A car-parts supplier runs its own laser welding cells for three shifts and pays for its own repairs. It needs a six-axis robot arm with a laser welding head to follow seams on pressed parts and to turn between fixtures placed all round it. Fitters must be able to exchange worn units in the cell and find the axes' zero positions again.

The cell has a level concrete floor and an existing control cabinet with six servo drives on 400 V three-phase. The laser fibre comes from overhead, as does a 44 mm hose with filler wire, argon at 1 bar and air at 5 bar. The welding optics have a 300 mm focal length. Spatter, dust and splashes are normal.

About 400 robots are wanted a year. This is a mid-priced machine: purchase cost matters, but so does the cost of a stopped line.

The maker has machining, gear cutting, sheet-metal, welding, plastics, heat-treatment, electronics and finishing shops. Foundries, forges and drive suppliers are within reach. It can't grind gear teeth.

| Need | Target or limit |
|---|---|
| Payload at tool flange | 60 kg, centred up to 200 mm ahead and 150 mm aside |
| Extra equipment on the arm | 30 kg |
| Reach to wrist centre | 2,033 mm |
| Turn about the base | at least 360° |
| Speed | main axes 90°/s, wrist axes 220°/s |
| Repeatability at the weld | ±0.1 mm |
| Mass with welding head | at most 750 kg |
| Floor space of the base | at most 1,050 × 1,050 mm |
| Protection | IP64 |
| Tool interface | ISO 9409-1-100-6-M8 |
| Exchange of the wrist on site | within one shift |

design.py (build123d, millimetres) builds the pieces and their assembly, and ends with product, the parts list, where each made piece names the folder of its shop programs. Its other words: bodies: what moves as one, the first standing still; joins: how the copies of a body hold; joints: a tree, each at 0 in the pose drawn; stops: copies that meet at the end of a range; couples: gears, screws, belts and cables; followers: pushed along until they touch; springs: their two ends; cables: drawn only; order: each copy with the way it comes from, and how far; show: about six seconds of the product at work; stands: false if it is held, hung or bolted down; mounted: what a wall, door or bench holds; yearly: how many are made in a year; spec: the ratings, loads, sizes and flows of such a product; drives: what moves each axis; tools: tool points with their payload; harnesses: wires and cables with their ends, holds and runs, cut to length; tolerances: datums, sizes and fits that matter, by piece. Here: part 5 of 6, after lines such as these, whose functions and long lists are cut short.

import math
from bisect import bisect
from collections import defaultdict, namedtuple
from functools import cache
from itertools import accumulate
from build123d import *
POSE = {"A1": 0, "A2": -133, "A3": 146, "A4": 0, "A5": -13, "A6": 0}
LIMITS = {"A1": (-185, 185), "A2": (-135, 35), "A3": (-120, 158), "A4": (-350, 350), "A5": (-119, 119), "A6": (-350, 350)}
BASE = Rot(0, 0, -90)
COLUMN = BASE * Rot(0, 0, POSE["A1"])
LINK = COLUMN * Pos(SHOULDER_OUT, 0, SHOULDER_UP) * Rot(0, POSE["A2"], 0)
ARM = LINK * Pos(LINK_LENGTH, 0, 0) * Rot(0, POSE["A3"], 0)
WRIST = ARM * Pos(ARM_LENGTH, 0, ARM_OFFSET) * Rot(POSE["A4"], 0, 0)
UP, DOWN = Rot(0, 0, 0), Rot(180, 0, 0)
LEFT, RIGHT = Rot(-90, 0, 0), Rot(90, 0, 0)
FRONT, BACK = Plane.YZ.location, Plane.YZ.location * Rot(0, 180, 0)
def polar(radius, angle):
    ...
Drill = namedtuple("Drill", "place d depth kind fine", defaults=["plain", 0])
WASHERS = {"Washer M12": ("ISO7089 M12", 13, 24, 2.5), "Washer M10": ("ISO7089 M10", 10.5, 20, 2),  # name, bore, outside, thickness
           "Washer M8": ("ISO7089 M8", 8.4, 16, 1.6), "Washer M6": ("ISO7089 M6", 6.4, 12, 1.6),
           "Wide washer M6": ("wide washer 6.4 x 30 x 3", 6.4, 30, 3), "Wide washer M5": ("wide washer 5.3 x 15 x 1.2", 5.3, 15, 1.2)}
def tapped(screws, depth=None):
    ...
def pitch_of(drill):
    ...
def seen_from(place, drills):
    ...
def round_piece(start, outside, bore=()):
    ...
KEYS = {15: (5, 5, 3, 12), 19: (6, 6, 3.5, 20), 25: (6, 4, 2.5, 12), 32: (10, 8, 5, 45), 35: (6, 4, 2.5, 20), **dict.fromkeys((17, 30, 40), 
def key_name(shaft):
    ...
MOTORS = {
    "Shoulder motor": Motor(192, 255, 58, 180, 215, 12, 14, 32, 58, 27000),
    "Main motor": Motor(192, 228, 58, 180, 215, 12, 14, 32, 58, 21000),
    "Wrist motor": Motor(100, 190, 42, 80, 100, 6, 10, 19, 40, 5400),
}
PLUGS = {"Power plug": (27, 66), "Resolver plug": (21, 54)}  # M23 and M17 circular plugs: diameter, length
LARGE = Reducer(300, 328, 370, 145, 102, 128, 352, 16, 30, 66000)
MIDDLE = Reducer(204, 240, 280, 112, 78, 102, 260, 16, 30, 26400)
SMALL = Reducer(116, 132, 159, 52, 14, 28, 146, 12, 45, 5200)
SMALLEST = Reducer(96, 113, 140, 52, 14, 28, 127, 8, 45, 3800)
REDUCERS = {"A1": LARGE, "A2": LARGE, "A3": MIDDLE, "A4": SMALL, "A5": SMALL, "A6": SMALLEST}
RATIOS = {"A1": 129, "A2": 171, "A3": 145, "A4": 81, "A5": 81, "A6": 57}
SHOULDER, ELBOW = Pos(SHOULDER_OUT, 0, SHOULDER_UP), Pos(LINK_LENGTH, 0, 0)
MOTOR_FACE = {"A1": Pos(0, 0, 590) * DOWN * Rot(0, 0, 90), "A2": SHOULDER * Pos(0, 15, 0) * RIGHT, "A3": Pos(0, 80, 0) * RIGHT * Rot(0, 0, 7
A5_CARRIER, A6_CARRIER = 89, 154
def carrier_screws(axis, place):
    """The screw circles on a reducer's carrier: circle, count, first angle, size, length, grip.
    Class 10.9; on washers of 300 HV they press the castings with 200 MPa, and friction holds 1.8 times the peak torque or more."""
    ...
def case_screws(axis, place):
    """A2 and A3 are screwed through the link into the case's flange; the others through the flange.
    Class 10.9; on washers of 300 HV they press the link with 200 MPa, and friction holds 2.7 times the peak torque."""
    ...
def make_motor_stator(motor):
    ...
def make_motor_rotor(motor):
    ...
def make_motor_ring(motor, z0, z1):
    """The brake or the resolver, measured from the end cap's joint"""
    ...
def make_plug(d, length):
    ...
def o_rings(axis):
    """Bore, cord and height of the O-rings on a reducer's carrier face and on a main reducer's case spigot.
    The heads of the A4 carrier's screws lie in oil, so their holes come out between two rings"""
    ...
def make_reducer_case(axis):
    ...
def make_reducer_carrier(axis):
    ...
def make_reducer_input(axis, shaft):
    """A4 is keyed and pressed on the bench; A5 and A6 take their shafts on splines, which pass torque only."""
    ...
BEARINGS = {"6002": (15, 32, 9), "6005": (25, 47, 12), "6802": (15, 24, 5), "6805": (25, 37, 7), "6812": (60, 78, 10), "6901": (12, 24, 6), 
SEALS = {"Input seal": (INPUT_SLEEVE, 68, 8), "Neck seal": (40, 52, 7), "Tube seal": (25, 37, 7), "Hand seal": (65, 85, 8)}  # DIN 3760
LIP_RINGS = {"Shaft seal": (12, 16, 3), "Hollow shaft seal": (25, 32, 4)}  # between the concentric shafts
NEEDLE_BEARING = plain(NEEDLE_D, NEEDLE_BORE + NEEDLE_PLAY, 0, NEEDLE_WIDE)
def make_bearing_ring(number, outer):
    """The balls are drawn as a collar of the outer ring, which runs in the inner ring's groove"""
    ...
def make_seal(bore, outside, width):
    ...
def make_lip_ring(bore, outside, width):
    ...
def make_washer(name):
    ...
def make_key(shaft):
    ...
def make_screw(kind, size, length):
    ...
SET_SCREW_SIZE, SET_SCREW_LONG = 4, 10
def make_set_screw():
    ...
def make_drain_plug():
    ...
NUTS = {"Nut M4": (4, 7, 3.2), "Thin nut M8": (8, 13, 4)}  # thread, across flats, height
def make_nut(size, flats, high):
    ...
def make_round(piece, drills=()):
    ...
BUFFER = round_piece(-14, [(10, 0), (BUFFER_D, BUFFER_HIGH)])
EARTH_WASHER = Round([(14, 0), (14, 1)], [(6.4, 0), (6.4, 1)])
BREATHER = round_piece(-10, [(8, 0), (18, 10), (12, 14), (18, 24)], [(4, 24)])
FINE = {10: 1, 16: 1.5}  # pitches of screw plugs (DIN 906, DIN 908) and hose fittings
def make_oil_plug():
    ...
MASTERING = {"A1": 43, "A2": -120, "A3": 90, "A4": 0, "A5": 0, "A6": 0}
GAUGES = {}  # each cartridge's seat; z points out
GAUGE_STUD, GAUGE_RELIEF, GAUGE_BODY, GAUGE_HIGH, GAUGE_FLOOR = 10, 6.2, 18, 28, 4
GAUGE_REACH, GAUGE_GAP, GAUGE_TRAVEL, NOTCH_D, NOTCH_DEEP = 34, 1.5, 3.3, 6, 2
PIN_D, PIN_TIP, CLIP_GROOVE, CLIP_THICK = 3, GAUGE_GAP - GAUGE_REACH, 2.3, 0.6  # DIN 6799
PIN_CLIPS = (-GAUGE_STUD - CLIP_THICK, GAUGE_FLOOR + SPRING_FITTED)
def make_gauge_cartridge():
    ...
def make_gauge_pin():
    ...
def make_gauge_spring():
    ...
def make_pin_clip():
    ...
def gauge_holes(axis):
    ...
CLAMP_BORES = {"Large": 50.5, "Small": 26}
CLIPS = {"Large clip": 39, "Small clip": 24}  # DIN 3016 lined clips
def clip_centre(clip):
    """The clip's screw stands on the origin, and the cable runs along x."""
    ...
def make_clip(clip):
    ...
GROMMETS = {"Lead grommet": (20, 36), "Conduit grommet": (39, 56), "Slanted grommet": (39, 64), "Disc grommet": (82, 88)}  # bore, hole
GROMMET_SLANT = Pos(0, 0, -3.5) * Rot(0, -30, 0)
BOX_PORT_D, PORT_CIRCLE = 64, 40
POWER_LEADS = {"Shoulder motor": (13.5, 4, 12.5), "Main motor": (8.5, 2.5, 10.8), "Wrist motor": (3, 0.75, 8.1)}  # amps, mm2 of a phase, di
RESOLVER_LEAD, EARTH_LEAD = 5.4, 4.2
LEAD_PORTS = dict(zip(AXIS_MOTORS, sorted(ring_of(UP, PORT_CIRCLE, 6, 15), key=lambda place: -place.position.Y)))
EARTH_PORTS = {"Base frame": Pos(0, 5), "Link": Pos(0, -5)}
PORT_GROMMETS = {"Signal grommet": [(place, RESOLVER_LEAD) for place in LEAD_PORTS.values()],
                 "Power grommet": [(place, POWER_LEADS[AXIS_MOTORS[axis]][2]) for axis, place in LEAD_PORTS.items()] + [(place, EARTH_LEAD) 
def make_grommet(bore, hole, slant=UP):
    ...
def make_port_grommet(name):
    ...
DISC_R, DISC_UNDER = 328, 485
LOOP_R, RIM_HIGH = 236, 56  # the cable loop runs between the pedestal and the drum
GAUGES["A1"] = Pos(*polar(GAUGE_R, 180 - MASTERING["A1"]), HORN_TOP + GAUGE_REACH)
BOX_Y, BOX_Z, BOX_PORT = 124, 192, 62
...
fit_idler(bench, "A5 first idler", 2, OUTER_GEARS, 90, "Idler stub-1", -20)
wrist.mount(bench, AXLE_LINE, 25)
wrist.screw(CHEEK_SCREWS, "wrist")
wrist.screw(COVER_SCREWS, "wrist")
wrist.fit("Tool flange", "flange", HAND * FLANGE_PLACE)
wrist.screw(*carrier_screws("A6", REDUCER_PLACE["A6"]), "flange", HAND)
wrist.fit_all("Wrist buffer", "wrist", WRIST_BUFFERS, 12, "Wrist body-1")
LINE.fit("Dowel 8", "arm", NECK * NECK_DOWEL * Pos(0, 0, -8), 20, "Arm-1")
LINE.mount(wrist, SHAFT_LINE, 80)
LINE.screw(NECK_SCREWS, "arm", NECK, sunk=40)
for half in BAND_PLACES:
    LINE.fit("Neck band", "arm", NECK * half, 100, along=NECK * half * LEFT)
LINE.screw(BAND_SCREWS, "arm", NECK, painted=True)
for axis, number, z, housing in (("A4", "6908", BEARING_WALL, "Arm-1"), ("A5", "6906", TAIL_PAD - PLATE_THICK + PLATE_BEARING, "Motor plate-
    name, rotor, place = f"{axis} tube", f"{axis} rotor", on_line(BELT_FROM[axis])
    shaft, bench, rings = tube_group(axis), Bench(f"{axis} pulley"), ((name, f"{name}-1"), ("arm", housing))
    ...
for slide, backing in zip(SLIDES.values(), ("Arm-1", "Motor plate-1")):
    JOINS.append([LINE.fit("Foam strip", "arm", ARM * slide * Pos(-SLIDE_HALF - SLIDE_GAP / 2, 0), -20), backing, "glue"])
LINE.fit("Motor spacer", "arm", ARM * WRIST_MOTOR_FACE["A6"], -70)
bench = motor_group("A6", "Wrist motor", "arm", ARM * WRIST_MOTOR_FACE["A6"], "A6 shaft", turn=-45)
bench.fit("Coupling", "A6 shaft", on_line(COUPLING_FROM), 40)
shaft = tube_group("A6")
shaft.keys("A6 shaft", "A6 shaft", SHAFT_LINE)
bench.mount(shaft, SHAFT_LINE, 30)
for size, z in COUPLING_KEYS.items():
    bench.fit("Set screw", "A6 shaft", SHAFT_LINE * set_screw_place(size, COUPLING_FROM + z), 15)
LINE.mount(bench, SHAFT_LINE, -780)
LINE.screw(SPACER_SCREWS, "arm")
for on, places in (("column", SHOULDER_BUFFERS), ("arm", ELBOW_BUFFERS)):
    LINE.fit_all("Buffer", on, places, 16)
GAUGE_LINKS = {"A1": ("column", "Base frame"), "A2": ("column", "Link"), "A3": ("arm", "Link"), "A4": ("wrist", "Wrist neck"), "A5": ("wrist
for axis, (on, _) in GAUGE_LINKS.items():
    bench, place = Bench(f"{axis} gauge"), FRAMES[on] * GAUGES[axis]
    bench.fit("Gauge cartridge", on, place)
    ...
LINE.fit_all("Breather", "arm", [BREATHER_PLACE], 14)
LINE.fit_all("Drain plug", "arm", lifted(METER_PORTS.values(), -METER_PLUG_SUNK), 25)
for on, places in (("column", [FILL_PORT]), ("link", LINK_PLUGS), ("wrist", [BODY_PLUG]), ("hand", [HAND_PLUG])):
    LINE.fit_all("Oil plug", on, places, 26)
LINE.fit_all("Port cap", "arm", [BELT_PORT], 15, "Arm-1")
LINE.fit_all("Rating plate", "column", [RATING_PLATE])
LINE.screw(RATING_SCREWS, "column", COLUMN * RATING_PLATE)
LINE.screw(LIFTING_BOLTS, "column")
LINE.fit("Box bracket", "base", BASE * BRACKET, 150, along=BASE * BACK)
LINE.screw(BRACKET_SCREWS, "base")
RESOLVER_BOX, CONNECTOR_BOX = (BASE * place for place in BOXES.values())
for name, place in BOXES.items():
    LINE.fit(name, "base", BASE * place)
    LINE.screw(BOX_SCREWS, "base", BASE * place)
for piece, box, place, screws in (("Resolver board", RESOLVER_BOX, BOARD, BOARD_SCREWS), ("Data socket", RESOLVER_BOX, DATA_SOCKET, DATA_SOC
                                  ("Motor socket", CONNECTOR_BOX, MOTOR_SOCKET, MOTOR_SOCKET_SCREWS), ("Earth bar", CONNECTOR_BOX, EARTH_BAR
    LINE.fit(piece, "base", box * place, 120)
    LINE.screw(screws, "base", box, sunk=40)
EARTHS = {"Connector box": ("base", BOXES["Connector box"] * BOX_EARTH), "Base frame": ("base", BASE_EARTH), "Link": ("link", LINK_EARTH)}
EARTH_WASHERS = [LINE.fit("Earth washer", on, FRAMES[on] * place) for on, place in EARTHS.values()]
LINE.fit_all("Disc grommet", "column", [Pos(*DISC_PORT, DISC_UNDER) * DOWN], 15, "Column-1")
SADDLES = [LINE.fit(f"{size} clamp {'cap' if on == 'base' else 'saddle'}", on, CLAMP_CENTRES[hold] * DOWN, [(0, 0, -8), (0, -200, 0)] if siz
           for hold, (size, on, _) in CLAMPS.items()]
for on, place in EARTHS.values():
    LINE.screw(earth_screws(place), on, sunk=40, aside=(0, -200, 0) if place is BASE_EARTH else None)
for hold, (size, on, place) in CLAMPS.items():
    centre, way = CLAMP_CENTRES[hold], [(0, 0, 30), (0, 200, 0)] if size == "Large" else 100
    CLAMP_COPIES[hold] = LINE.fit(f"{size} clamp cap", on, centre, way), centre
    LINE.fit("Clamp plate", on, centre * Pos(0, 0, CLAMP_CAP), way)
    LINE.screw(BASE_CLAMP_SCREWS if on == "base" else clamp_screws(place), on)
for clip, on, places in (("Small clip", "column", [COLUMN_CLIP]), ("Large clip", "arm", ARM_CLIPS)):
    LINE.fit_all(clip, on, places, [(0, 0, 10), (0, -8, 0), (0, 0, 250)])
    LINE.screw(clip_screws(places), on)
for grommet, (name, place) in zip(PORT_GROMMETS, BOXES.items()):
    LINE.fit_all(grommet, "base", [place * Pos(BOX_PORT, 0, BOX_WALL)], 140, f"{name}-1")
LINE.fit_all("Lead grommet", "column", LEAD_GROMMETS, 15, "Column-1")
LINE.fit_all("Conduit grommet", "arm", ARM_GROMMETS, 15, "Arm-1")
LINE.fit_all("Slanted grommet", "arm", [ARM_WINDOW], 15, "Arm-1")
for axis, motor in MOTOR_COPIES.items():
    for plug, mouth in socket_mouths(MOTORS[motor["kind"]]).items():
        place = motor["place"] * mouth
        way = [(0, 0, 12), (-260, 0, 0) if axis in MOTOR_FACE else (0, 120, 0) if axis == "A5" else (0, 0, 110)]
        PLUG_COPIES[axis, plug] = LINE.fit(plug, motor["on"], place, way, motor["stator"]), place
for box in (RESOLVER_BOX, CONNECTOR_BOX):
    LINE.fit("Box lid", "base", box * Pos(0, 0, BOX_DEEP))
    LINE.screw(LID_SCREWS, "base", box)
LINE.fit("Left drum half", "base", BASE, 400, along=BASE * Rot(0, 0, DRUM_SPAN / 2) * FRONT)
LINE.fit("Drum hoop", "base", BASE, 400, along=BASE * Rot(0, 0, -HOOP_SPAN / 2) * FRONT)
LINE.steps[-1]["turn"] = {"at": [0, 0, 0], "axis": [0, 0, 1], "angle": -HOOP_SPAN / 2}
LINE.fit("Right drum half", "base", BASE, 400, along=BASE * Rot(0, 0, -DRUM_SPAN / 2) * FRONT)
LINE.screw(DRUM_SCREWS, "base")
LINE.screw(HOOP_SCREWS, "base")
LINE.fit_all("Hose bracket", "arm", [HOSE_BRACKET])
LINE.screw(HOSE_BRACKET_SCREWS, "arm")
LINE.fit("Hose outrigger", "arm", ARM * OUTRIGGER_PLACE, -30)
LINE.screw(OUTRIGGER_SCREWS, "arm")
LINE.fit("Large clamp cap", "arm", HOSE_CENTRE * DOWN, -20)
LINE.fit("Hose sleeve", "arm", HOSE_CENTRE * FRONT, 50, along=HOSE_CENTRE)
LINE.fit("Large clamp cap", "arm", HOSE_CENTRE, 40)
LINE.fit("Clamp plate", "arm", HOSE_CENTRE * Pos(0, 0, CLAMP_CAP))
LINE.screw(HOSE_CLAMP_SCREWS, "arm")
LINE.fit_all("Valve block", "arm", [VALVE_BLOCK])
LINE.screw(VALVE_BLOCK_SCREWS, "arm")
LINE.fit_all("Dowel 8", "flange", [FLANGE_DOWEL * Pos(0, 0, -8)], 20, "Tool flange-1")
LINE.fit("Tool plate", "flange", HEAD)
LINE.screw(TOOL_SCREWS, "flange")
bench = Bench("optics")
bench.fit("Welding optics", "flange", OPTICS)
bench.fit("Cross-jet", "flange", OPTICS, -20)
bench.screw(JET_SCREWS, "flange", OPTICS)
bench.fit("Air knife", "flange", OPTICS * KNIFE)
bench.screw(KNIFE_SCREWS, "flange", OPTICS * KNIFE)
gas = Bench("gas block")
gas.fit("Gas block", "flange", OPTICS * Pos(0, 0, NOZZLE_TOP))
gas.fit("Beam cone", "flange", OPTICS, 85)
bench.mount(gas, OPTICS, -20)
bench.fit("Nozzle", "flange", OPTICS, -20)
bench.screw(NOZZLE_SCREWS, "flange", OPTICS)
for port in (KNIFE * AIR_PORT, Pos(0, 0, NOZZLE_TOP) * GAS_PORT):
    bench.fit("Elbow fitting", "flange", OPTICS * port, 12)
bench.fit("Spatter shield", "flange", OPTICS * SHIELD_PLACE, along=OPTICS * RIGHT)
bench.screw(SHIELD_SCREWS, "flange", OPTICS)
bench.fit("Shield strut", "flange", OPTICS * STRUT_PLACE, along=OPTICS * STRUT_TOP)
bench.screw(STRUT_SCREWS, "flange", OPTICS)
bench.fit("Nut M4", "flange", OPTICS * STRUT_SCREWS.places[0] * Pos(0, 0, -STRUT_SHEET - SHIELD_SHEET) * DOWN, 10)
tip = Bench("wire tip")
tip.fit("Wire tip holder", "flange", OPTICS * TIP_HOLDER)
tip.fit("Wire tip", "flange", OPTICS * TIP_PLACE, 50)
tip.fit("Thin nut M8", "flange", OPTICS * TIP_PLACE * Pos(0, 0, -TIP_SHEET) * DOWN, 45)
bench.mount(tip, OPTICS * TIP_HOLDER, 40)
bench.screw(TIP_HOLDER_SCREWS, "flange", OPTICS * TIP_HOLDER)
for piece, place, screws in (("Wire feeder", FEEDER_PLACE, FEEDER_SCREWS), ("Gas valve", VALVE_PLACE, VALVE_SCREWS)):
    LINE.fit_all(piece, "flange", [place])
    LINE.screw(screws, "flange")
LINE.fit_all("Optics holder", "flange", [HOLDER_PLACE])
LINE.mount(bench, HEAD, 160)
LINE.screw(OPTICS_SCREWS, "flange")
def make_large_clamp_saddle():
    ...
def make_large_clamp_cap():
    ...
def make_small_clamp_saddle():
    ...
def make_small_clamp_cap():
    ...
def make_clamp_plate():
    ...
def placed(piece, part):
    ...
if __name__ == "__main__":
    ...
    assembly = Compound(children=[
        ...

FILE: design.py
        *placed("Washer M8", make_washer("Washer M8")),  # Washer M8
        *placed("Cap screw M8x40", make_screw("Cap", 8, 40)),  # Cap screw M8x40
        *placed("A5 input shaft", make_a5_input_shaft()),  # A5 input shaft
        *placed("Needle bearing", make_round(NEEDLE_BEARING)),  # Needle bearing
        *placed("Shaft seal", make_lip_ring(*LIP_RINGS["Shaft seal"])),  # Shaft seal
        *placed("Bearing 6005 inner", make_bearing_ring("6005", False)),  # Bearing 6005 inner
        *placed("Bearing 6005 outer", make_bearing_ring("6005", True)),  # Bearing 6005 outer
        *placed("Shim 25", make_shim(25)),  # Shim 25
        *placed("Key 25", make_key(25)),  # Key 25
        *placed("Hollow mitre gear", make_hollow_mitre_gear()),  # Hollow mitre gear
        *placed("A6 input shaft", make_a6_input_shaft()),  # A6 input shaft
        *placed("Shim 15", make_shim(15)),  # Shim 15
        *placed("Key 15", make_key(15)),  # Key 15
        *placed("Mitre gear", make_mitre_gear()),  # Mitre gear
        *placed("Front cover", make_front_cover()),  # Front cover
        *placed("Bearing 6901 inner", make_bearing_ring("6901", False)),  # Bearing 6901 inner
        *placed("Bearing 6901 outer", make_bearing_ring("6901", True)),  # Bearing 6901 outer
        *placed("Wide washer M5", make_washer("Wide washer M5")),  # Wide washer M5
        *placed("Cap screw M5x12", make_screw("Cap", 5, 12)),  # Cap screw M5x12
        *placed("Sealing cap", make_sealing_cap(*SEALING_CAP)),  # Sealing cap
        *placed("Hand", make_hand()),  # Hand
        *placed("Bearing 6812 inner", make_bearing_ring("6812", False)),  # Bearing 6812 inner
        *placed("Bearing 6812 outer", make_bearing_ring("6812", True)),  # Bearing 6812 outer
        *placed("Hand seal", make_seal(*SEALS["Hand seal"])),  # Hand seal
        *placed("A5 reducer case", make_reducer_case("A5")),  # A5 reducer case
        *placed("A5 reducer carrier", make_reducer_carrier("A5")),  # A5 reducer carrier
        *placed("A5 reducer input", make_reducer_input("A5", AXLE_SPLINE.size)),  # A5 reducer input
        *placed("Cap screw M6x25 painted", make_screw("Cap", 6, 25)),  # Cap screw M6x25 painted
        *placed("Pinion housing", make_pinion_housing()),  # Pinion housing
        *placed("A6 pinion shaft", make_a6_pinion_shaft()),  # A6 pinion shaft
        *placed("A6 reducer case", make_reducer_case("A6")),  # A6 reducer case
        *placed("A6 reducer carrier", make_reducer_carrier("A6")),  # A6 reducer carrier
        *placed("A6 reducer input", make_reducer_input("A6", PINION_SPLINE.size)),  # A6 reducer input
        *placed("Gear cheek", make_gear_cheek()),  # Gear cheek
        *placed("Seal sleeve", make_seal_sleeve()),  # Seal sleeve
        *placed("Bearing 6805 inner", make_bearing_ring("6805", False)),  # Bearing 6805 inner
        *placed("Bearing 6805 outer", make_bearing_ring("6805", True)),  # Bearing 6805 outer
        *placed("A6 axle", make_a6_axle()),  # A6 axle
        *placed("Axle gear", make_axle_gear()),  # Axle gear
        *placed("Bearing 6002 inner", make_bearing_ring("6002", False)),  # Bearing 6002 inner
        *placed("Bearing 6002 outer", make_bearing_ring("6002", True)),  # Bearing 6002 outer
        *placed("A6 cross shaft", make_a6_cross_shaft()),  # A6 cross shaft
        *placed("Drive gear", make_drive_gear()),  # Drive gear
        *placed("A5 cross shaft", make_a5_cross_shaft()),  # A5 cross shaft
        *placed("Long spacer", make_long_spacer()),  # Long spacer
        *placed("Idler pin", make_idler_pin()),  # Idler pin
        *placed("Idler gear", make_idler_gear()),  # Idler gear
        *placed("Short spacer", make_short_spacer()),  # Short spacer
        *placed("A5 axle", make_a5_axle()),  # A5 axle
        *placed("Dowel 6", make_round(round_piece(0, [(6, 16)]))),  # Dowel 6
        *placed("Gear cover", make_gear_cover()),  # Gear cover
        *placed("Bearing 6802 inner", make_bearing_ring("6802", False)),  # Bearing 6802 inner
        *placed("Bearing 6802 outer", make_bearing_ring("6802", True)),  # Bearing 6802 outer
        *placed("Idler stub", make_idler_stub()),  # Idler stub
        *placed("Cap screw M8x65", make_screw("Cap", 8, 65)),  # Cap screw M8x65
        *placed("Tool flange", make_tool_flange()),  # Tool flange
        *placed("Cap screw M6x20", make_screw("Cap", 6, 20)),  # Cap screw M6x20
        *placed("Wrist buffer", make_round(WRIST_BUFFER)),  # Wrist buffer
        *placed("Washer M6", make_washer("Washer M6")),  # Washer M6
        *placed("Cap screw M6x30", make_screw("Cap", 6, 30)),  # Cap screw M6x30
        *placed("Neck band", make_neck_band()),  # Neck band
        *placed("Button screw M3x6 painted", make_screw("Button", 3, 6)),  # Button screw M3x6 painted
        *placed("A4 tube", make_a4_tube()),  # A4 tube
        *placed("A4 spline sleeve", make_a4_spline_sleeve()),  # A4 spline sleeve
        *placed("Bearing 6908 inner", make_bearing_ring("6908", False)),  # Bearing 6908 inner
        *placed("Bearing 6908 outer", make_bearing_ring("6908", True)),  # Bearing 6908 outer
        *placed("Key 17", make_key(17)),  # Key 17
        *placed("A4 pulley", make_a4_pulley()),  # A4 pulley
        *placed("Pulley rim", make_pulley_rim()),  # Pulley rim
        *placed("A4 belt", make_belt("A4")),  # A4 belt
        *placed("Wrist motor stator", make_motor_stator(MOTORS["Wrist motor"])),  # Wrist motor stator
        *placed("Wrist motor rotor", make_motor_rotor(MOTORS["Wrist motor"])),  # Wrist motor rotor
        *placed("Wrist motor brake", make_motor_ring(MOTORS["Wrist motor"], 0, 32)),  # Wrist motor brake
        *placed("Wrist motor resolver", make_motor_ring(MOTORS["Wrist motor"], -28, -12)),  # Wrist motor resolver
        *placed("Key 19", make_key(19)),  # Key 19
        *placed("Motor pulley", make_motor_pulley()),  # Motor pulley
        *placed("Wide washer M6", make_washer("Wide washer M6")),  # Wide washer M6
        *placed("Cap screw M6x16", make_screw("Cap", 6, 16)),  # Cap screw M6x16
        *placed("Motor slide", make_motor_slide()),  # Motor slide
        *placed("Hex screw M6x16", make_screw("Hex", 6, 16)),  # Hex screw M6x16
        *placed("A5 tube", make_a5_tube()),  # A5 tube
        *placed("A5 spline sleeve", make_a5_spline_sleeve()),  # A5 spline sleeve
        *placed("A5 pulley", make_a5_pulley()),  # A5 pulley
        *placed("Bearing 6906 inner", make_bearing_ring("6906", False)),  # Bearing 6906 inner
        *placed("Bearing 6906 outer", make_bearing_ring("6906", True)),  # Bearing 6906 outer
        *placed("A5 belt", make_belt("A5")),  # A5 belt
        *placed("Motor plate", make_motor_plate()),  # Motor plate
        *placed("Foam strip", make_foam_strip()),  # Foam strip
        *placed("Motor spacer", make_motor_spacer()),  # Motor spacer
        *placed("Coupling", make_coupling()),  # Coupling
        *placed("A6 shaft", make_a6_shaft()),  # A6 shaft
        *placed("A6 spline sleeve", make_a6_spline_sleeve()),  # A6 spline sleeve
        *placed("Set screw", make_set_screw()),  # Set screw
        *placed("Cap screw M6x85", make_screw("Cap", 6, 85)),  # Cap screw M6x85
        *placed("Buffer", make_round(BUFFER)),  # Buffer
        *placed("Gauge cartridge", make_gauge_cartridge()),  # Gauge cartridge
        *placed("Gauge spring", make_gauge_spring()),  # Gauge spring
        *placed("Gauge pin", make_gauge_pin()),  # Gauge pin
        *placed("Pin clip", make_pin_clip()),  # Pin clip
        *placed("Breather", make_round(BREATHER)),  # Breather
        *placed("Drain plug", make_drain_plug()),  # Drain plug
        *placed("Oil plug", make_oil_plug()),  # Oil plug
        *placed("Port cap", make_round(PORT_CAP)),  # Port cap
        *placed("Rating plate", make_rating_plate()),  # Rating plate
        *placed("Button screw M3x6", make_screw("Button", 3, 6)),  # Button screw M3x6
        *placed("Hex screw M16x20", make_screw("Hex", 16, 20)),  # Hex screw M16x20
        *placed("Box bracket", make_box_bracket()),  # Box bracket
        *placed("Cap screw M8x20", make_screw("Cap", 8, 20)),  # Cap screw M8x20
        *placed("Resolver box", make_resolver_box()),  # Resolver box
        *placed("Cap screw M6x12", make_screw("Cap", 6, 12)),  # Cap screw M6x12
        *placed("Connector box", make_connector_box()),  # Connector box
        *placed("Resolver board", make_resolver_board()),  # Resolver board
        *placed("Cap screw M3x8", make_screw("Cap", 3, 8)),  # Cap screw M3x8
        *placed("Data socket", make_data_socket()),  # Data socket
        *placed("Motor socket", make_motor_socket()),  # Motor socket
        *placed("Earth bar", make_earth_bar()),  # Earth bar
        *placed("Cap screw M5x16", make_screw("Cap", 5, 16)),  # Cap screw M5x16
        *placed("Earth washer", make_round(EARTH_WASHER)),  # Earth washer
        *placed("Disc grommet", make_grommet(*GROMMETS["Disc grommet"])),  # Disc grommet
        *placed("Large clamp cap", make_large_clamp_cap()),  # Large clamp cap
        *placed("Large clamp saddle", make_large_clamp_saddle()),  # Large clamp saddle
        *placed("Small clamp saddle", make_small_clamp_saddle()),  # Small clamp saddle
        *placed("Button screw M6x12", make_screw("Button", 6, 12)),  # Button screw M6x12
        *placed("Clamp plate", make_clamp_plate()),  # Clamp plate
        *placed("Cap screw M6x70", make_screw("Cap", 6, 70)),  # Cap screw M6x70
        *placed("Cap screw M6x110", make_screw("Cap", 6, 110)),  # Cap screw M6x110
        *placed("Small clamp cap", make_small_clamp_cap()),  # Small clamp cap
        *placed("Small clip", make_clip("Small clip")),  # Small clip
        *placed("Large clip", make_clip("Large clip")),  # Large clip
        *placed("Signal grommet", make_port_grommet("Signal grommet")),  # Signal grommet
        *placed("Power grommet", make_port_grommet("Power grommet")),  # Power grommet
        *placed("Lead grommet", make_grommet(*GROMMETS["Lead grommet"])),  # Lead grommet
        *placed("Conduit grommet", make_grommet(*GROMMETS["Conduit grommet"])),  # Conduit grommet
        *placed("Slanted grommet", make_grommet(*GROMMETS["Slanted grommet"], GROMMET_SLANT)),  # Slanted grommet
        *placed("Power plug", make_plug(*PLUGS["Power plug"])),  # Power plug
        *placed("Resolver plug", make_plug(*PLUGS["Resolver plug"])),  # Resolver plug
        *placed("Box lid", make_box_lid()),  # Box lid
        *placed("Left drum half", make_left_drum_half()),  # Left drum half
        *placed("Drum hoop", make_drum_hoop()),  # Drum hoop
        *placed("Right drum half", make_right_drum_half()),  # Right drum half
        *placed("Button screw M6x10", make_screw("Button", 6, 10)),  # Button screw M6x10
        *placed("Button screw M6x8", make_screw("Button", 6, 8)),  # Button screw M6x8
        *placed("Hose bracket", make_hose_bracket()),  # Hose bracket
        *placed("Hose outrigger", make_hose_outrigger()),  # Hose outrigger
        *placed("Cap screw M8x16", make_screw("Cap", 8, 16)),  # Cap screw M8x16
        *placed("Hose sleeve", make_round(HOSE_SLEEVE)),  # Hose sleeve
        *placed("Valve block", make_valve_block()),  # Valve block
        *placed("Dowel 8", make_round(round_piece(0, [(8, 16)]))),  # Dowel 8
        *placed("Tool plate", make_tool_plate()),  # Tool plate
        *placed("Welding optics", make_optics()),  # Welding optics
        *placed("Cross-jet", make_cross_jet()),  # Cross-jet
        *placed("Air knife", make_air_knife()),  # Air knife
        *placed("Cap screw M5x25", make_screw("Cap", 5, 25)),  # Cap screw M5x25
        *placed("Gas block", make_gas_block()),  # Gas block
        *placed("Beam cone", make_beam_cone()),  # Beam cone
        *placed("Nozzle", make_nozzle()),  # Nozzle
        *placed("Cap screw M5x50", make_screw("Cap", 5, 50)),  # Cap screw M5x50
        *placed("Elbow fitting", make_elbow_fitting()),  # Elbow fitting
        *placed("Spatter shield", make_spatter_shield()),  # Spatter shield
        *placed("Shield strut", make_shield_strut()),  # Shield strut
        *placed("Cap screw M4x10", make_screw("Cap", 4, 10)),  # Cap screw M4x10
        *placed("Wire tip holder", make_wire_tip_holder()),  # Wire tip holder
        *placed("Wire tip", make_round(WIRE_TIP)),  # Wire tip
        *placed("Thin nut M8", make_nut(*NUTS["Thin nut M8"])),  # Thin nut M8
        *placed("Wire feeder", make_wire_feeder()),  # Wire feeder
        *placed("Gas valve", make_gas_valve()),  # Gas valve
        *placed("Optics holder", make_optics_holder()),  # Optics holder
        *placed("Cap screw M6x50", make_screw("Cap", 6, 50)),  # Cap screw M6x50
    ])

# ---------------------------------------------------------------- The product
ORANGE, BLACK = "#f07c24 paint", "#222026 paint"
MADE = {
    ("ductile iron", ORANGE): ["Base frame"],
    ("aluminium A356", ORANGE): ["Column", "Link", "Arm", "Wrist body", "Gear cheek", "Gear cover", "Hand"],
    ("aluminium A356", BLACK): ["Resolver box", "Connector box"],
    ("aluminium 6061-T6", ORANGE): ["Wrist neck", "Front cover", "Motor plate", "Motor slide", "Motor spacer"],
    ("aluminium 6061-T6", "aluminium"): [*PULLEYS, "Pulley rim", "Pinion housing", "Tool plate", "Optics holder", "Cross-jet", "Air knife", "Gas block", "Beam cone", "Nozzle"],
    ("aluminium 5052-H32", BLACK): ["Box lid"],
    ("aluminium 5052-H32", ORANGE): ["Neck band"],
    ("aluminium 5052-H32", "aluminium"): ["Rating plate"],
    ("mild steel S235", BLACK): ["Left drum half", "Right drum half", "Drum hoop", "Box bracket", "Hose bracket", "Hose outrigger", "Clamp plate"],
    ("mild steel S235", "blackened steel"): ["Stop keeper", "Crush tube"],
    ("alloy steel 42CrMo4", "steel"): [*[name for name in SHAFTS if "input" not in name], "Idler pin", "Idler stub", "Drive gear", "Axle gear", "Idler gear", "Mitre gear", "Hollow mitre gear"],
    ("alloy steel 42CrMo4", "blackened steel"): ["Tool flange", "Stop dog", "Stop slider"],
    ("free-cutting steel 11SMnPb30", "steel"): ["Short spacer", "Long spacer"],
    ("stainless steel 303", "stainless steel"): ["Gauge cartridge", "Gauge pin"],
    ("stainless steel 304", "stainless steel"): ["Wire tip holder", "Gauge spring"],
    ("case-hardening steel 16MnCr5", "steel"): [*[f"{axis} input shaft" for axis in STUBS], "Seal sleeve"],
    ("acetal (POM)", "black plastic"): [f"{size} clamp {half}" for size in CLAMP_BORES for half in ("saddle", "cap")],
    ("brass C260", "brass"): ["Spatter shield", "Shield strut"],
    ("FR4", "green plastic"): ["Resolver board"],
}
pieces = {name: {"folder": name.lower().replace(" ", "_").replace("-", "_"), "material": material, "finish": finish} for (material, finish), names in MADE.items() for name in names}


def thread_list(female=(), male=None):
    """male: size, length and, if it is fine, the pitch."""
    stud = [Drill(UP, *male[:2], "tap", *male[2:])] if male else []
    return [{"male": drills is stud, "d": drill.d, "pitch": pitch_of(drill), "from": point(drill.place), "to": point(drill.place, 0, 0, -drill.depth)}
            for drills in (female, stud) for drill in drills]


pieces["Gauge cartridge"]["threads"] = thread_list(male=(8, GAUGE_STUD))
for name, axes in (("Column", ["A1", "A2"]), ("Arm", ["A3"]), ("Wrist body", ["A4"]), ("Gear cheek", ["A5"]), ("Hand", ["A6"])):
    drills = [drill for axis in axes for drill in gauge_holes(axis) if drill.kind == "tap"]
    pieces[name]["threads"] = thread_list(seen_from(RIGHT if name == "Gear cheek" else UP, drills))


def buy(piece, name, finish="steel", material="steel", grams=None, female=(), male=None):
    threads = thread_list(female, male)
    pieces[piece] = {"bought": name, "finish": finish, "material": material, **({"grams": round(grams)} if grams else {}), **({"threads": threads} if threads else {})}


MOTOR_NAMES = {"Shoulder motor": "AC servo motor 400 V 4.4 kW, 27 Nm at standstill, 3000 rpm, with 24 V 43 Nm brake and resolver",
               "Main motor": "AC servo motor 400 V 3.1 kW, 16 Nm at standstill, 3200 rpm, with 24 V 23 Nm brake and resolver",
               "Wrist motor": "AC servo motor 400 V 1.1 kW, 4.5 Nm at standstill, 4000 rpm, with 24 V 6 Nm brake and resolver"}
for kind, motor in MOTORS.items():
    buy(f"{kind} stator", MOTOR_NAMES[kind], BLACK, "aluminium", 0.64 * motor.grams)
    buy(f"{kind} rotor", MOTOR_NAMES[kind], grams=0.27 * motor.grams, female=[Drill(Pos(0, 0, motor.reach), motor.screw, 2 * motor.screw + 2)])
    buy(f"{kind} brake", MOTOR_NAMES[kind], "blackened steel", grams=0.07 * motor.grams)
    buy(f"{kind} resolver", MOTOR_NAMES[kind], "copper", grams=0.02 * motor.grams)
REDUCER_RATINGS = {LARGE: 4410, MIDDLE: 1568, SMALL: 412, SMALLEST: 245}
for axis, unit in REDUCERS.items():
    name = f"cycloidal reducer {unit.flange} mm, {RATIOS[axis]}:1, {REDUCER_RATINGS[unit]} Nm, with main bearings"
    screws = case_screws(axis, UP)
    buy(f"{axis} reducer case", name, ORANGE, grams=(0.35 if axis in MOTOR_FACE else 0.4) * unit.grams,
        female=tapped(screws, unit.flange_to - unit.flange_from) if axis in LINK_REDUCERS else ())
    buy(f"{axis} reducer carrier", name, grams=(0.59 if axis in MOTOR_FACE else 0.54) * unit.grams, female=[drill for screws in carrier_screws(axis, UP) for drill in tapped(screws)])
    if axis in MOTOR_FACE:
        buy(f"{axis} main bearing", name, "chrome")
        buy(f"{axis} input gear", name)
    else:
        buy(f"{axis} reducer input", name, grams=0.06 * unit.grams)
for number, sizes in BEARINGS.items():
    for ring in ("inner", "outer"):
        if number in ("6812", "6906", "6908"):
            buy(f"Bearing {number} {ring}", "deep-groove ball bearing {}-2RS, {} x {} x {}".format(number, *sizes))
        else:
            pieces[f"Bearing {number} {ring}"] = {"bought": f"BEARING {number}"}
for name, sizes in SEALS.items():
    buy(name, "radial shaft seal DIN 3760 {} x {} x {}".format(*sizes), "black rubber", "rubber FKM")
for name, (bore, hole) in GROMMETS.items():
    buy(name, f"split cable grommet {bore} for a {hole} hole", "black rubber", "rubber NBR")
for name, bores in PORT_GROMMETS.items():
    buy(name, f"split EMC cable entry of conductive rubber, {len(bores)} ways, for a {BOX_PORT_D} hole", "black rubber", "rubber NBR")
for name, sizes in LIP_RINGS.items():
    buy(name, "lip sealing ring G {} x {} x {}".format(*sizes), "black rubber", "rubber FKM")
for name, (standard, *_) in WASHERS.items():
    buy(name, standard, "zinc steel")
for bore, outside in SHIMS.items():
    buy(f"Shim {bore}", f"laminated peelable shim ring {bore} x {outside} x {SHIM_THICK}")
for name, size in CLIPS.items():
    buy(name, f"lined cable clip DIN 3016 {size}", "zinc steel")
for shaft, (width, height, _, length) in KEYS.items():
    buy(key_name(shaft), f"parallel key DIN 6885 A {width} x {height} x {length}")

for name, (kind, size, length) in SCREW_SIZES.items():
    pieces[name] = {"bought": f"{dict(Cap='ISO4762', Button='ISO7380', Hex='ISO4017')[kind]} M{size}x{length}", **({"finish": ORANGE} if "painted" in name else {})}
pieces.update({f"O-ring {bore}": {"bought": f"ORING {bore}x{cord}"} for axis in REDUCERS for bore, cord, _ in o_rings(axis)})
pieces["Pin clip"] = {"bought": f"DIN6799 {CLIP_GROOVE}", "flexible": True}
pieces.update({"Nut M4": {"bought": "ISO4032 M4"}, "Thin nut M8": {"bought": "ISO4035 M8"}})
pieces.update({f"Dowel {d}": {"bought": f"ISO2338 {d}x16"} for d in (6, 8)})
buy("Dowel 12", "hardened dowel pin ISO 8734 12 x 40")
buy("A4 belt", "toothed belt HTD 512-8M-20", "black rubber", "rubber CR")
buy("A5 belt", "toothed belt HTD 432-8M-20", "black rubber", "rubber CR")
buy("Power plug", "M23 power plug, 6 pins, 630 V 30 A", "nickel", "zinc", 110)
buy("Resolver plug", "M17 signal plug, 8 pins", "nickel", "zinc", 55)
buy("Needle bearing", "drawn cup needle roller bearing HK 1210, 12 x 16 x 10")
buy("Tail needle bearing", "drawn cup needle roller bearing HK 2512, 25 x 32 x 12")
buy("Sealing cap", "rubber-covered sealing cap 24 x 7", "black rubber", "rubber NBR")
buy("Coupling", "keyed shaft coupling 19 / 17", female=COUPLING_HOLES)
buy("Set screw", "set screw ISO 4026 M4 x 10", "blackened steel", male=(SET_SCREW_SIZE, SET_SCREW_LONG))
buy("Foam strip", "self-adhesive foam strip 12 x 17", "black rubber", "foam")
buy("Drain plug", "taper screw plug DIN 906 M16 x 1.5", "blackened steel", male=(16, 12, FINE[16]))
buy("Drain valve", "oil drain valve with hose nipple and cap, taper thread M16 x 1.5", "nickel", "brass", male=(16, 12, FINE[16]))
buy("Neck plug", "taper screw plug DIN 906 M10 x 1", "blackened steel", male=(10, 8, FINE[10]))
buy("Buffer", "polyurethane stop buffer 50 x 30, 95 Shore A, with M10 stud", "black rubber", "TPU", 110, male=(10, 14))
buy("Wrist buffer", "polyurethane stop buffer 24 x 10, 95 Shore A", "black rubber", "TPU")
buy("Breather", "breather with sintered filter M8", "nickel", "brass", male=(8, 10))
buy("Oil plug", "magnetic screw plug M16 x 1.5 with sealing ring", "blackened steel", male=(16, 12, FINE[16]))
buy("Elbow fitting", "push-in elbow fitting M10 x 1 for 6 mm hose", "nickel", "brass", male=(10, 8, FINE[10]))
buy("Earth bar", "earth terminal bar, 10 ways", "brass", "brass")
buy("Hose sleeve", "split bend protector for a 44 hose", "black rubber", "rubber NBR")
buy("Port cap", "push-in cap for a 40 hole", "black plastic", "LDPE")
buy("Earth washer", "serrated contact washer M6", "zinc steel")
buy("Data socket", "M23 panel socket, 12 pins", "nickel", "zinc", 70)
buy("Motor socket", "heavy-duty bulkhead socket size 24B, six modules of 3 x 40 A and 4 x 10 A, leading earth contact, 500 V", "grey paint", "aluminium", 420)
buy("Valve block", "valve terminal, four 5/2 valves, 24 V", "dark grey plastic", "aluminium", 450)
buy("Welding optics", "laser welding optics f 300 with fibre socket and seam camera", "aluminium", "aluminium", 3600, female=[Drill(STRUT_TOP * Pos(0, 0, -STRUT_SHEET), 4, 10)])
buy("Wire feeder", "filler wire pull unit", "#3a3c50 paint", "aluminium", 2600)
buy("Wire tip", "filler wire tip M8 for 1.2 wire", "copper", "copper", male=(8, 12))
buy("Gas valve", "shielding gas flow regulator", "chrome", "aluminium", 450)


def hinge(name, on, moves, place):
    """Turns about the place's z; the six axes have their ranges, measured from the pose."""
    limits = {"range": [limit - POSE[name] for limit in LIMITS[name]]} if name in LIMITS else {}
    return {"name": name, "type": "hinge", "on": on, "moves": moves, "at": point(place), "axis": heading(place), **limits}


def wheel(name, on, place):
    return hinge(name, on, name, place)


def couple(follows, drive, ratio, follower, driver, **more):
    return {"follows": follows, "drive": drive, **({"ratio": ratio} if ratio else {}), "between": [follower, driver], **more}


# Just past their ranges, A1 meets a crush tube, and A2, A3 and A5 meet buffers; in ordinary running the controller's limits act first
# The ranges are the bare robot's; the limit that a tool needs is set in the controller, with this head -100 degrees on A5
joints = [
    hinge("A1", "base", "column", BASE * Pos(0, 0, DISC_UNDER)), hinge("A2", "column", "link", LINK * LEFT * Pos(0, 0, -100)),
    hinge("A3", "link", "arm", ARM * LEFT * Pos(0, 0, -130)), hinge("A4", "arm", "wrist", SHAFT_LINE * Pos(0, 0, NECK_SEAT)),
    hinge("A5", "wrist", "hand", WRIST * LEFT), hinge("A6", "hand", "flange", PINION_LINE * Pos(0, 0, A6_CARRIER - 25)),
    *[wheel(f"{axis} rotor", motor["on"], motor["place"]) for axis, motor in MOTOR_COPIES.items() if axis != "A6"],
    wheel("A4 tube", "arm", SHAFT_LINE * Pos(0, 0, BEARING_WALL)), wheel("A5 tube", "wrist", WRIST * FRONT * Pos(0, 0, BODY_WALL)),
    wheel("A6 shaft", "wrist", WRIST * FRONT_COVER_PLACE), wheel("A6 pinion", "hand", PINION_LINE * Pos(0, 0, A6_CARRIER - 25)),
    *[wheel(name, "wrist", WRIST * STATIONS[k] * Pos(0, 0, GEAR_FLOOR)) for name, k in (
        ("A5 axle", 0), ("A5 second idler", 1), ("A5 first idler", 2), ("A5 cross shaft", 3), ("A6 axle", 0), ("A6 idler", 1), ("A6 cross shaft", 2))],
    {**wheel("A1 slider", "column", COLUMN * TRACK), "range": [-SLIDER_TRAVEL, SLIDER_TRAVEL]},
]
followers = [{"joint": "A1 slider", "between": ["Stop slider-1", "Stop dog-1"], "pushed": True}]
stops = [{"joint": "A1 slider", "at": way * SLIDER_TRAVEL, "between": ["Stop slider-1", f"Crush tube-{k}"]} for k, way in ((1, -1), (2, 1))]
springs = []
for k, (axis, (on, notched)) in enumerate(GAUGE_LINKS.items(), 1):
    name, place = f"{axis} gauge", FRAMES[on] * GAUGES[axis]
    joints.append({"name": name, "type": "slide", "on": on, "moves": name, "at": point(place), "axis": heading(place, 0, 0, -1), "range": [0, GAUGE_TRAVEL],
                   "after": {axis: MASTERING[axis] - POSE[axis]}})
    stops += [{"joint": name, "at": 0, "between": [f"Pin clip-{2 * k}", f"Gauge cartridge-{k}"]}, {"joint": name, "at": GAUGE_TRAVEL, "between": [f"Gauge pin-{k}", f"{notched}-1"]}]
    springs.append({"copy": f"Gauge spring-{k}", "from": [on, point(place, 0, 0, GAUGE_FLOOR)], "to": [name, point(place, 0, 0, PIN_CLIPS[1])]})
couples = [
    *[couple(f"{axis} rotor", axis, way * RATIOS[axis], f"{axis} input gear-1", f"{axis} reducer {output}-1", unit=True)
      for axis, way, output in (("A1", -1, "carrier"), ("A2", 1, "case"), ("A3", -1, "carrier"))],
    couple("A4 tube", "A4", RATIOS["A4"], "A4 reducer input-1", "A4 reducer carrier-1", unit=True),
    couple("A4 rotor", "A4 tube", None, "Motor pulley-1", "A4 pulley-1", belt="A4 belt-1"),
    couple("A5 axle", "A5", RATIOS["A5"], "A5 reducer input-1", "A5 reducer case-1", unit=True),
    couple("A5 second idler", "A5 axle", -1, "Idler gear-2", "Drive gear-3"),
    couple("A5 first idler", "A5 second idler", -1, "Idler gear-3", "Idler gear-2"),
    couple("A5 cross shaft", "A5 first idler", -1, "Drive gear-2", "Idler gear-3"),
    couple("A5 tube", "A5 cross shaft", 1, "Hollow mitre gear-1", "Mitre gear-4"),
    couple("A5 rotor", "A5 tube", None, "Motor pulley-2", "A5 pulley-1", belt="A5 belt-1"),
    couple("A6 pinion", "A6", RATIOS["A6"], "A6 reducer input-1", "A6 reducer carrier-1", unit=True),
    couple("A6 axle", "A6 pinion", -1, "Hollow mitre gear-2", "Mitre gear-2"),
    couple("A6 idler", "A6 axle", -1, "Idler gear-1", "Axle gear-1"),
    couple("A6 cross shaft", "A6 idler", -1, "Drive gear-1", "Idler gear-1"),
    couple("A6 shaft", "A6 cross shaft", 1, "Mitre gear-1", "Mitre gear-3"),
]
# Rated and peak torque at the joint (N m) and speed (degrees a second)
RATINGS = {"A1": (1700, 4500, 128), "A2": (3900, 7800, 102), "A3": (1560, 3900, 128), "A4": (290, 720, 260), "A5": (280, 700, 245), "A6": (165, 410, 322)}
drives = [{"joint": axis, "by": [MOTOR_COPIES[axis]["stator"], MOTOR_COPIES[axis]["rotor"]], "rated": rated, "peak": peak, "speed": speed, "brake": True,
           **({"with": "A4"} if axis in ("A5", "A6") else {})} for axis, (rated, peak, speed) in RATINGS.items()]

# ---------------------------------------------------------------- Wiring
# Supplies, all from the cabinet, which is left out with its six servo drives, its brake outputs and its two-channel stop circuit:
#   drives A1 to A6, 3 x 400 V, 8.5, 13.5, 8.5, 3, 3 and 3 A without end and 27 A at most: a 40 A module of the motor socket and a screened cable to each power plug
#   brakes, 24 V, 1 A each, dropped by the stop circuit: motor socket, two more cores of the same cables
#   resolver board, 24 V, 0.5 A fuse, and its RS-422 link: data socket, six wires to J7; its capacitors keep it counting until the brakes hold
#   valve terminal on the arm, 24 V, 0.4 A, from the cell's outputs: its own lead with an M12 plug
#   protective earth: from the socket's leading contact to the earth bar; from there a core to each motor, which earths column and arm,
#   and a wire each to the connector box, the base frame and the link; the lids are screwed on bare metal
#   resolvers (3 V at 8 kHz, each from an exciter of its own) and winding sensors: J1 to J6, one screened cable to each motor's resolver plug
DATA_NETS = ["+24V", "GND", "TXA", "TXB", "RXA", "RXB"]
CORE_COLOURS = ["white", "brown", "green", "yellow", "grey", "pink", "blue", "red"]


def resolver_nets(k):
    return [f"EXC{k}", "GND", f"SIN{k}P", f"SIN{k}N", f"COS{k}P", f"COS{k}N", f"TEMP{k}", "GND"]


def via(frame, *points):
    return [point(frame, *at) for at in points]


def breakout(frame, at, along):
    return {"at": point(frame, *at), "along": heading(frame, *Vector(along).normalized())}


def held(by, place):
    return {"by": by, "at": point(place), "along": heading(place, 1, 0, 0)}


def outlet(on, by, place):
    return {"on": on, "by": by, "at": point(place), "out": heading(place)}


def hose(name, source, place, fitting, length):
    """From a unit on the tool plate to one of the head's elbows."""
    return {"name": name, "runs": [["supply", length, "head"]], "cables": [{"kind": "PU hose 6x4", "d": 6, "from": "supply", "to": "head"}],
            "ends": {"supply": outlet(source, "fitting", HEAD * place),
                     "head": outlet(f"Elbow fitting-{fitting}", "fitting", PLACES["Elbow fitting"][fitting - 1] * FITTING_MOUTH)}}


def bar_way(k):
    return outlet("Earth bar-1", "ferrule", CONNECTOR_BOX * EARTH_BAR * BAR_WAYS[k] * Pos(0, 0, BAR_HIGH))


def earth_link(name, way, end, length):
    return {"name": name, "after": SADDLES[-1], "ends": {"bar": bar_way(way), "far": end}, "runs": [["bar", length, "far"]], "wires": [["PE", "bar.1", "far.1", EARTH_WIRE]]}


def port(box, grommet, place):
    return held(f"{grommet}-1", box * Pos(BOX_PORT, 0, 2) * place * Rot(0, 90, 0))


SOCKET_REAR = CONNECTOR_BOX * MOTOR_SOCKET * Pos(0, 0, -14) * Rot(0, 180, 0)
EARTH_WIRE = "4 mm2 green-yellow flex"
studs = {name: {"on": washer, "by": "ring M6", "at": point(FRAMES[on] * place, 0, 0, 1), "out": heading(FRAMES[on] * place, *way), "row": heading(FRAMES[on] * place)}
         for (name, (on, place)), washer, way in zip(EARTHS.items(), EARTH_WASHERS, ((-1, 0, 0), (0, 1, 0), (1, 0, 0)))}
ends, ports, leads, wires, box_runs = {}, {}, [], [], []
# Free lengths at the boxes: the power cores to their module and to the earth bar, their cable from its entry to the fan; the resolver cable inside and outside
BOX_LEADS = {"A1": (200, 140, 123, 210, 115), "A2": (175, 120, 141, 185, 105), "A3": (210, 150, 111, 230, 115),
             "A4": (170, 110, 150, 165, 95), "A5": (205, 150, 130, 185, 105), "A6": (185, 125, 150, 175, 95)}
JACKET_STUB = 28
for (name, place), way in zip(EARTH_PORTS.items(), (4, 5)):
    ends.update({f"{name} earth": studs[name], f"{name} bar": bar_way(way)})
    ports[f"{name} port"] = port(CONNECTOR_BOX, "Power grommet", place)
    wires.append(["PE", f"{name} bar.1", f"{name} earth.1", EARTH_WIRE])
    box_runs.append([f"{name} bar", 145, f"{name} port", 138, "power fan"])
for k, (axis, motor) in enumerate(MOTOR_COPIES.items(), 1):
    ends[f"J{k}"] = {"board": "Resolver board-1", "ref": f"J{k}", "keyed": "axis label"}
    for plug, end, by in (("Power plug", "power", "M23 6"), ("Resolver plug", "resolver", "M17 8")):
        drawn, mouth = PLUG_COPIES[axis, plug]
        ends[f"{axis} {end}"] = {"on": motor["stator"], "drawn": drawn, "by": by, "at": point(mouth, 0, 0, PLUGS[plug][1]), "out": heading(mouth), "keyed": "lead length"}
    ends[f"{axis} module"] = {**outlet("Connector box-1", "heavy-duty 7", SOCKET_REAR * Pos(0, 15 * (3.5 - k))), "drawn": "Motor socket-1", "amps": 40, "mm2": 6, "keyed": "axis label"}
    ends[f"{axis} bar"] = bar_way(k + 2 * (k > 3))
    ends[f"{axis} jacket"] = {"by": "strip", **breakout(CONNECTOR_BOX * Pos(BOX_PORT, 0) * LEAD_PORTS[axis], (0, 0, JACKET_STUB + 2), (0, 0, 1))}
    ports[f"{axis} power port"], ports[f"{axis} signal port"] = port(CONNECTOR_BOX, "Power grommet", LEAD_PORTS[axis]), port(RESOLVER_BOX, "Signal grommet", LEAD_PORTS[axis])
    to_module, to_bar, power_out, signal_in, signal_out = BOX_LEADS[axis]
    box_runs += [{"via": [f"{axis} module", to_module, f"{axis} jacket"], "cover": "ties"}, [f"{axis} bar", to_bar, f"{axis} jacket"],
                 [f"{axis} jacket", JACKET_STUB, f"{axis} power port", power_out, "power fan"],
                 [f"J{k}", signal_in, f"{axis} signal port", signal_out, "signal fan"]]
    amps, area, across = POWER_LEADS[motor["kind"]]
    cores = [(f"U{k}", "black", amps), (f"V{k}", "brown", amps), ("PE", "green-yellow", 0),
             (f"BRAKE{k}+", "red 0.75 mm2", 1), (f"BRAKE{k}-", "blue 0.75 mm2", 1), (f"W{k}", "grey", amps)]
    contacts = ["module.1", "module.2", "bar.1", "module.4", "module.5", "module.3"]
    wires += [[net, f"{axis} {contact}", f"{axis} jacket.{pin}", f"{colour} flex 600 V" if "mm2" in colour else f"{area} mm2 {colour} flex 600 V", load]
              for pin, ((net, colour, load), contact) in enumerate(zip(cores, contacts), 1)]
    leads += [{"kind": f"6x{area} screened robot cable", "d": across, "from": f"{axis} jacket", "to": f"{axis} power",
               "cores": [[net, str(pin), str(pin), colour, load] for pin, (net, colour, load) in enumerate(cores, 1)]},
              {"kind": "8x0.14 screened twisted-pair robot cable", "d": RESOLVER_LEAD, "from": f"J{k}", "to": f"{axis} resolver",
               "cores": [[net, str(pin), str(pin), colour, 0.05] for pin, (net, colour) in enumerate(zip(resolver_nets(k), CORE_COLOURS), 1)]}]

holds = {
    **{name: held(*clamp) for name, clamp in CLAMP_COPIES.items()},
    "column clip": held("Small clip-1", COLUMN * COLUMN_CLIP * clip_centre("Small clip")),
    "arm wall": held("Conduit grommet-1", ARM * ARM_GROMMETS[0] * Pos(0, 0, -4) * Rot(0, 90, 0)),
    **{f"arm clip {k}": held(f"Large clip-{k}", ARM * place * clip_centre("Large clip")) for k, place in enumerate(ARM_CLIPS, 1)},
    "arm window": held("Slanted grommet-1", ARM * ARM_WINDOW * GROMMET_SLANT * Rot(0, 90, 0)),
    **ports,
    "signal fan": breakout(BASE, (-218, 104, 160), (4, 5, -4)),
    "power fan": breakout(BASE, (-224, 22, 150), (0, 9, -4)),
    "drum": breakout(BASE, (-160, 175, 98), (10, 9, -3)),
    "disc": breakout(COLUMN, (*DISC_PORT, 520), (0, 0, 1)),
    "well": breakout(COLUMN, (-88, -216, 690), (-1, 0, 4)),
    "link": breakout(LINK, (180, -316, 0), (1, 0, 0)),
    "behind A3": breakout(ARM, (-170, 114, 30), (-5, 0, -6)),
    "tail": breakout(ARM, (-255, 116, -22), (-1, 0, 0)),
    "A1 fork": breakout(COLUMN, (-228, 70, 660), (0, 1, 0)),
    "A2 fork": breakout(COLUMN, (165, 215, 890), (7, 0, 7)),
    "A4 fork": breakout(ARM, (-335, 105, -25), (-5, -1, 0)),
    "A5 fork": breakout(ARM, (-375, 54, 22), (-5, -5, 3)),
    "A6 fork": breakout(ARM, (-419, 70, -55), (-5, -1, 0)),
}
MOTOR_LEADS = {"A2": (117, 125), "A4": (125, 175), "A5": (125, 170), "A6": (150, 200)}
runs = [
    *box_runs,
    ["drum", 310, *via(BASE, (-215, 100, 62), (-228, 0, 44)), "Base frame earth"],
    ["link", 230, *via(LINK, (162, -280, -50), (135, -215, -95)), "Link earth"],
    {"via": ["signal fan", 120, "drum"], "cover": "braid"},
    {"via": ["power fan", 190, *via(BASE, (-212, 92, 116)), "drum"], "cover": "braid"},
    {"via": ["drum", 61, "foot", 1390, *via(BASE, *[(*polar(LOOP_R, angle), z) for angle, z in (
        (90, 86), (60, 84), (30, 84), (5, 95), (-16, 150), (-25, 250), (-16, 355), (5, 408), (30, 419), (60, 419), (90, 419), (120, 419))]),
             "hanger 1", 273, *via(COLUMN, (*polar(LOOP_R - 3, 182), 419)), "hanger 2"], "cover": "conduit 38"},
    {"via": ["hanger 2", 240, *via(COLUMN, (-135, -195, 422), (-80, -236, 452)), "disc"], "cover": "braid"},
    {"via": ["disc", 121, "column clip", 62, "well"], "cover": "tape"},
    {"via": ["well", 420, *via(COLUMN, (-125, -195, 755), (-185, -120, 735), (-212, -30, 680)), "A1 fork"], "cover": "tape"},
    {"via": ["well", 1010, *via(COLUMN, (-88, -195, 795), (-20, -140, 830), (55, -120, 780), (118, -55, 690), (118, 60, 652), (88, 165, 650), (88, 195, 652), (92, 248, 715),
                                (112, 228, 810)), "A2 fork"], "cover": "tape"},
    {"via": ["disc", 178, "column", 530, *via(COLUMN, (220, -305, 683), (315, -310, 720), (330, -315, 816)),
             "shoulder", 55, "link", 605, *via(LINK, (300, -290, 0), (450, -280, 0), (620, -283, 0)),
             "elbow", 625, *via(LINK * ELBOW, (35, -305, -40), (55, -320, -150), (-30, -285, -225), (-120, -205, -220)), "arm wall"],
     "cover": "braid"},
    {"via": ["arm wall", 178, "arm window", 180, *via(ARM, (165, 128, 116)), "arm clip 1", 262, *via(ARM, (0, 112, 164), (-80, 112, 132)), "arm clip 2", 54, "behind A3"],
     "cover": "conduit 29"},
    {"via": ["behind A3", 107, "tail"], "cover": "braid"},
    *[{"via": ["tail", length, f"{axis} fork"], "cover": "tape"} for axis, length in (("A4", 81), ("A5", 152), ("A6", 185))],
    ["A1 fork", 228, *via(COLUMN, (-175, 155, 696)), "A1 power"], ["A1 fork", 270, *via(COLUMN, (-165, 155, 730)), "A1 resolver"],
    ["behind A3", 390, *via(ARM, (-232, 105, -70), (-215, 160, -145), (-170, 215, -108)), "A3 power"],
    ["behind A3", 350, *via(ARM, (-215, 150, -40), (-205, 230, -105), (-158, 280, -92)), "A3 resolver"],
    *[[f"{axis} fork", length, f"{axis} {end}"] for axis, lengths in MOTOR_LEADS.items() for end, length in zip(("power", "resolver"), lengths)],
]
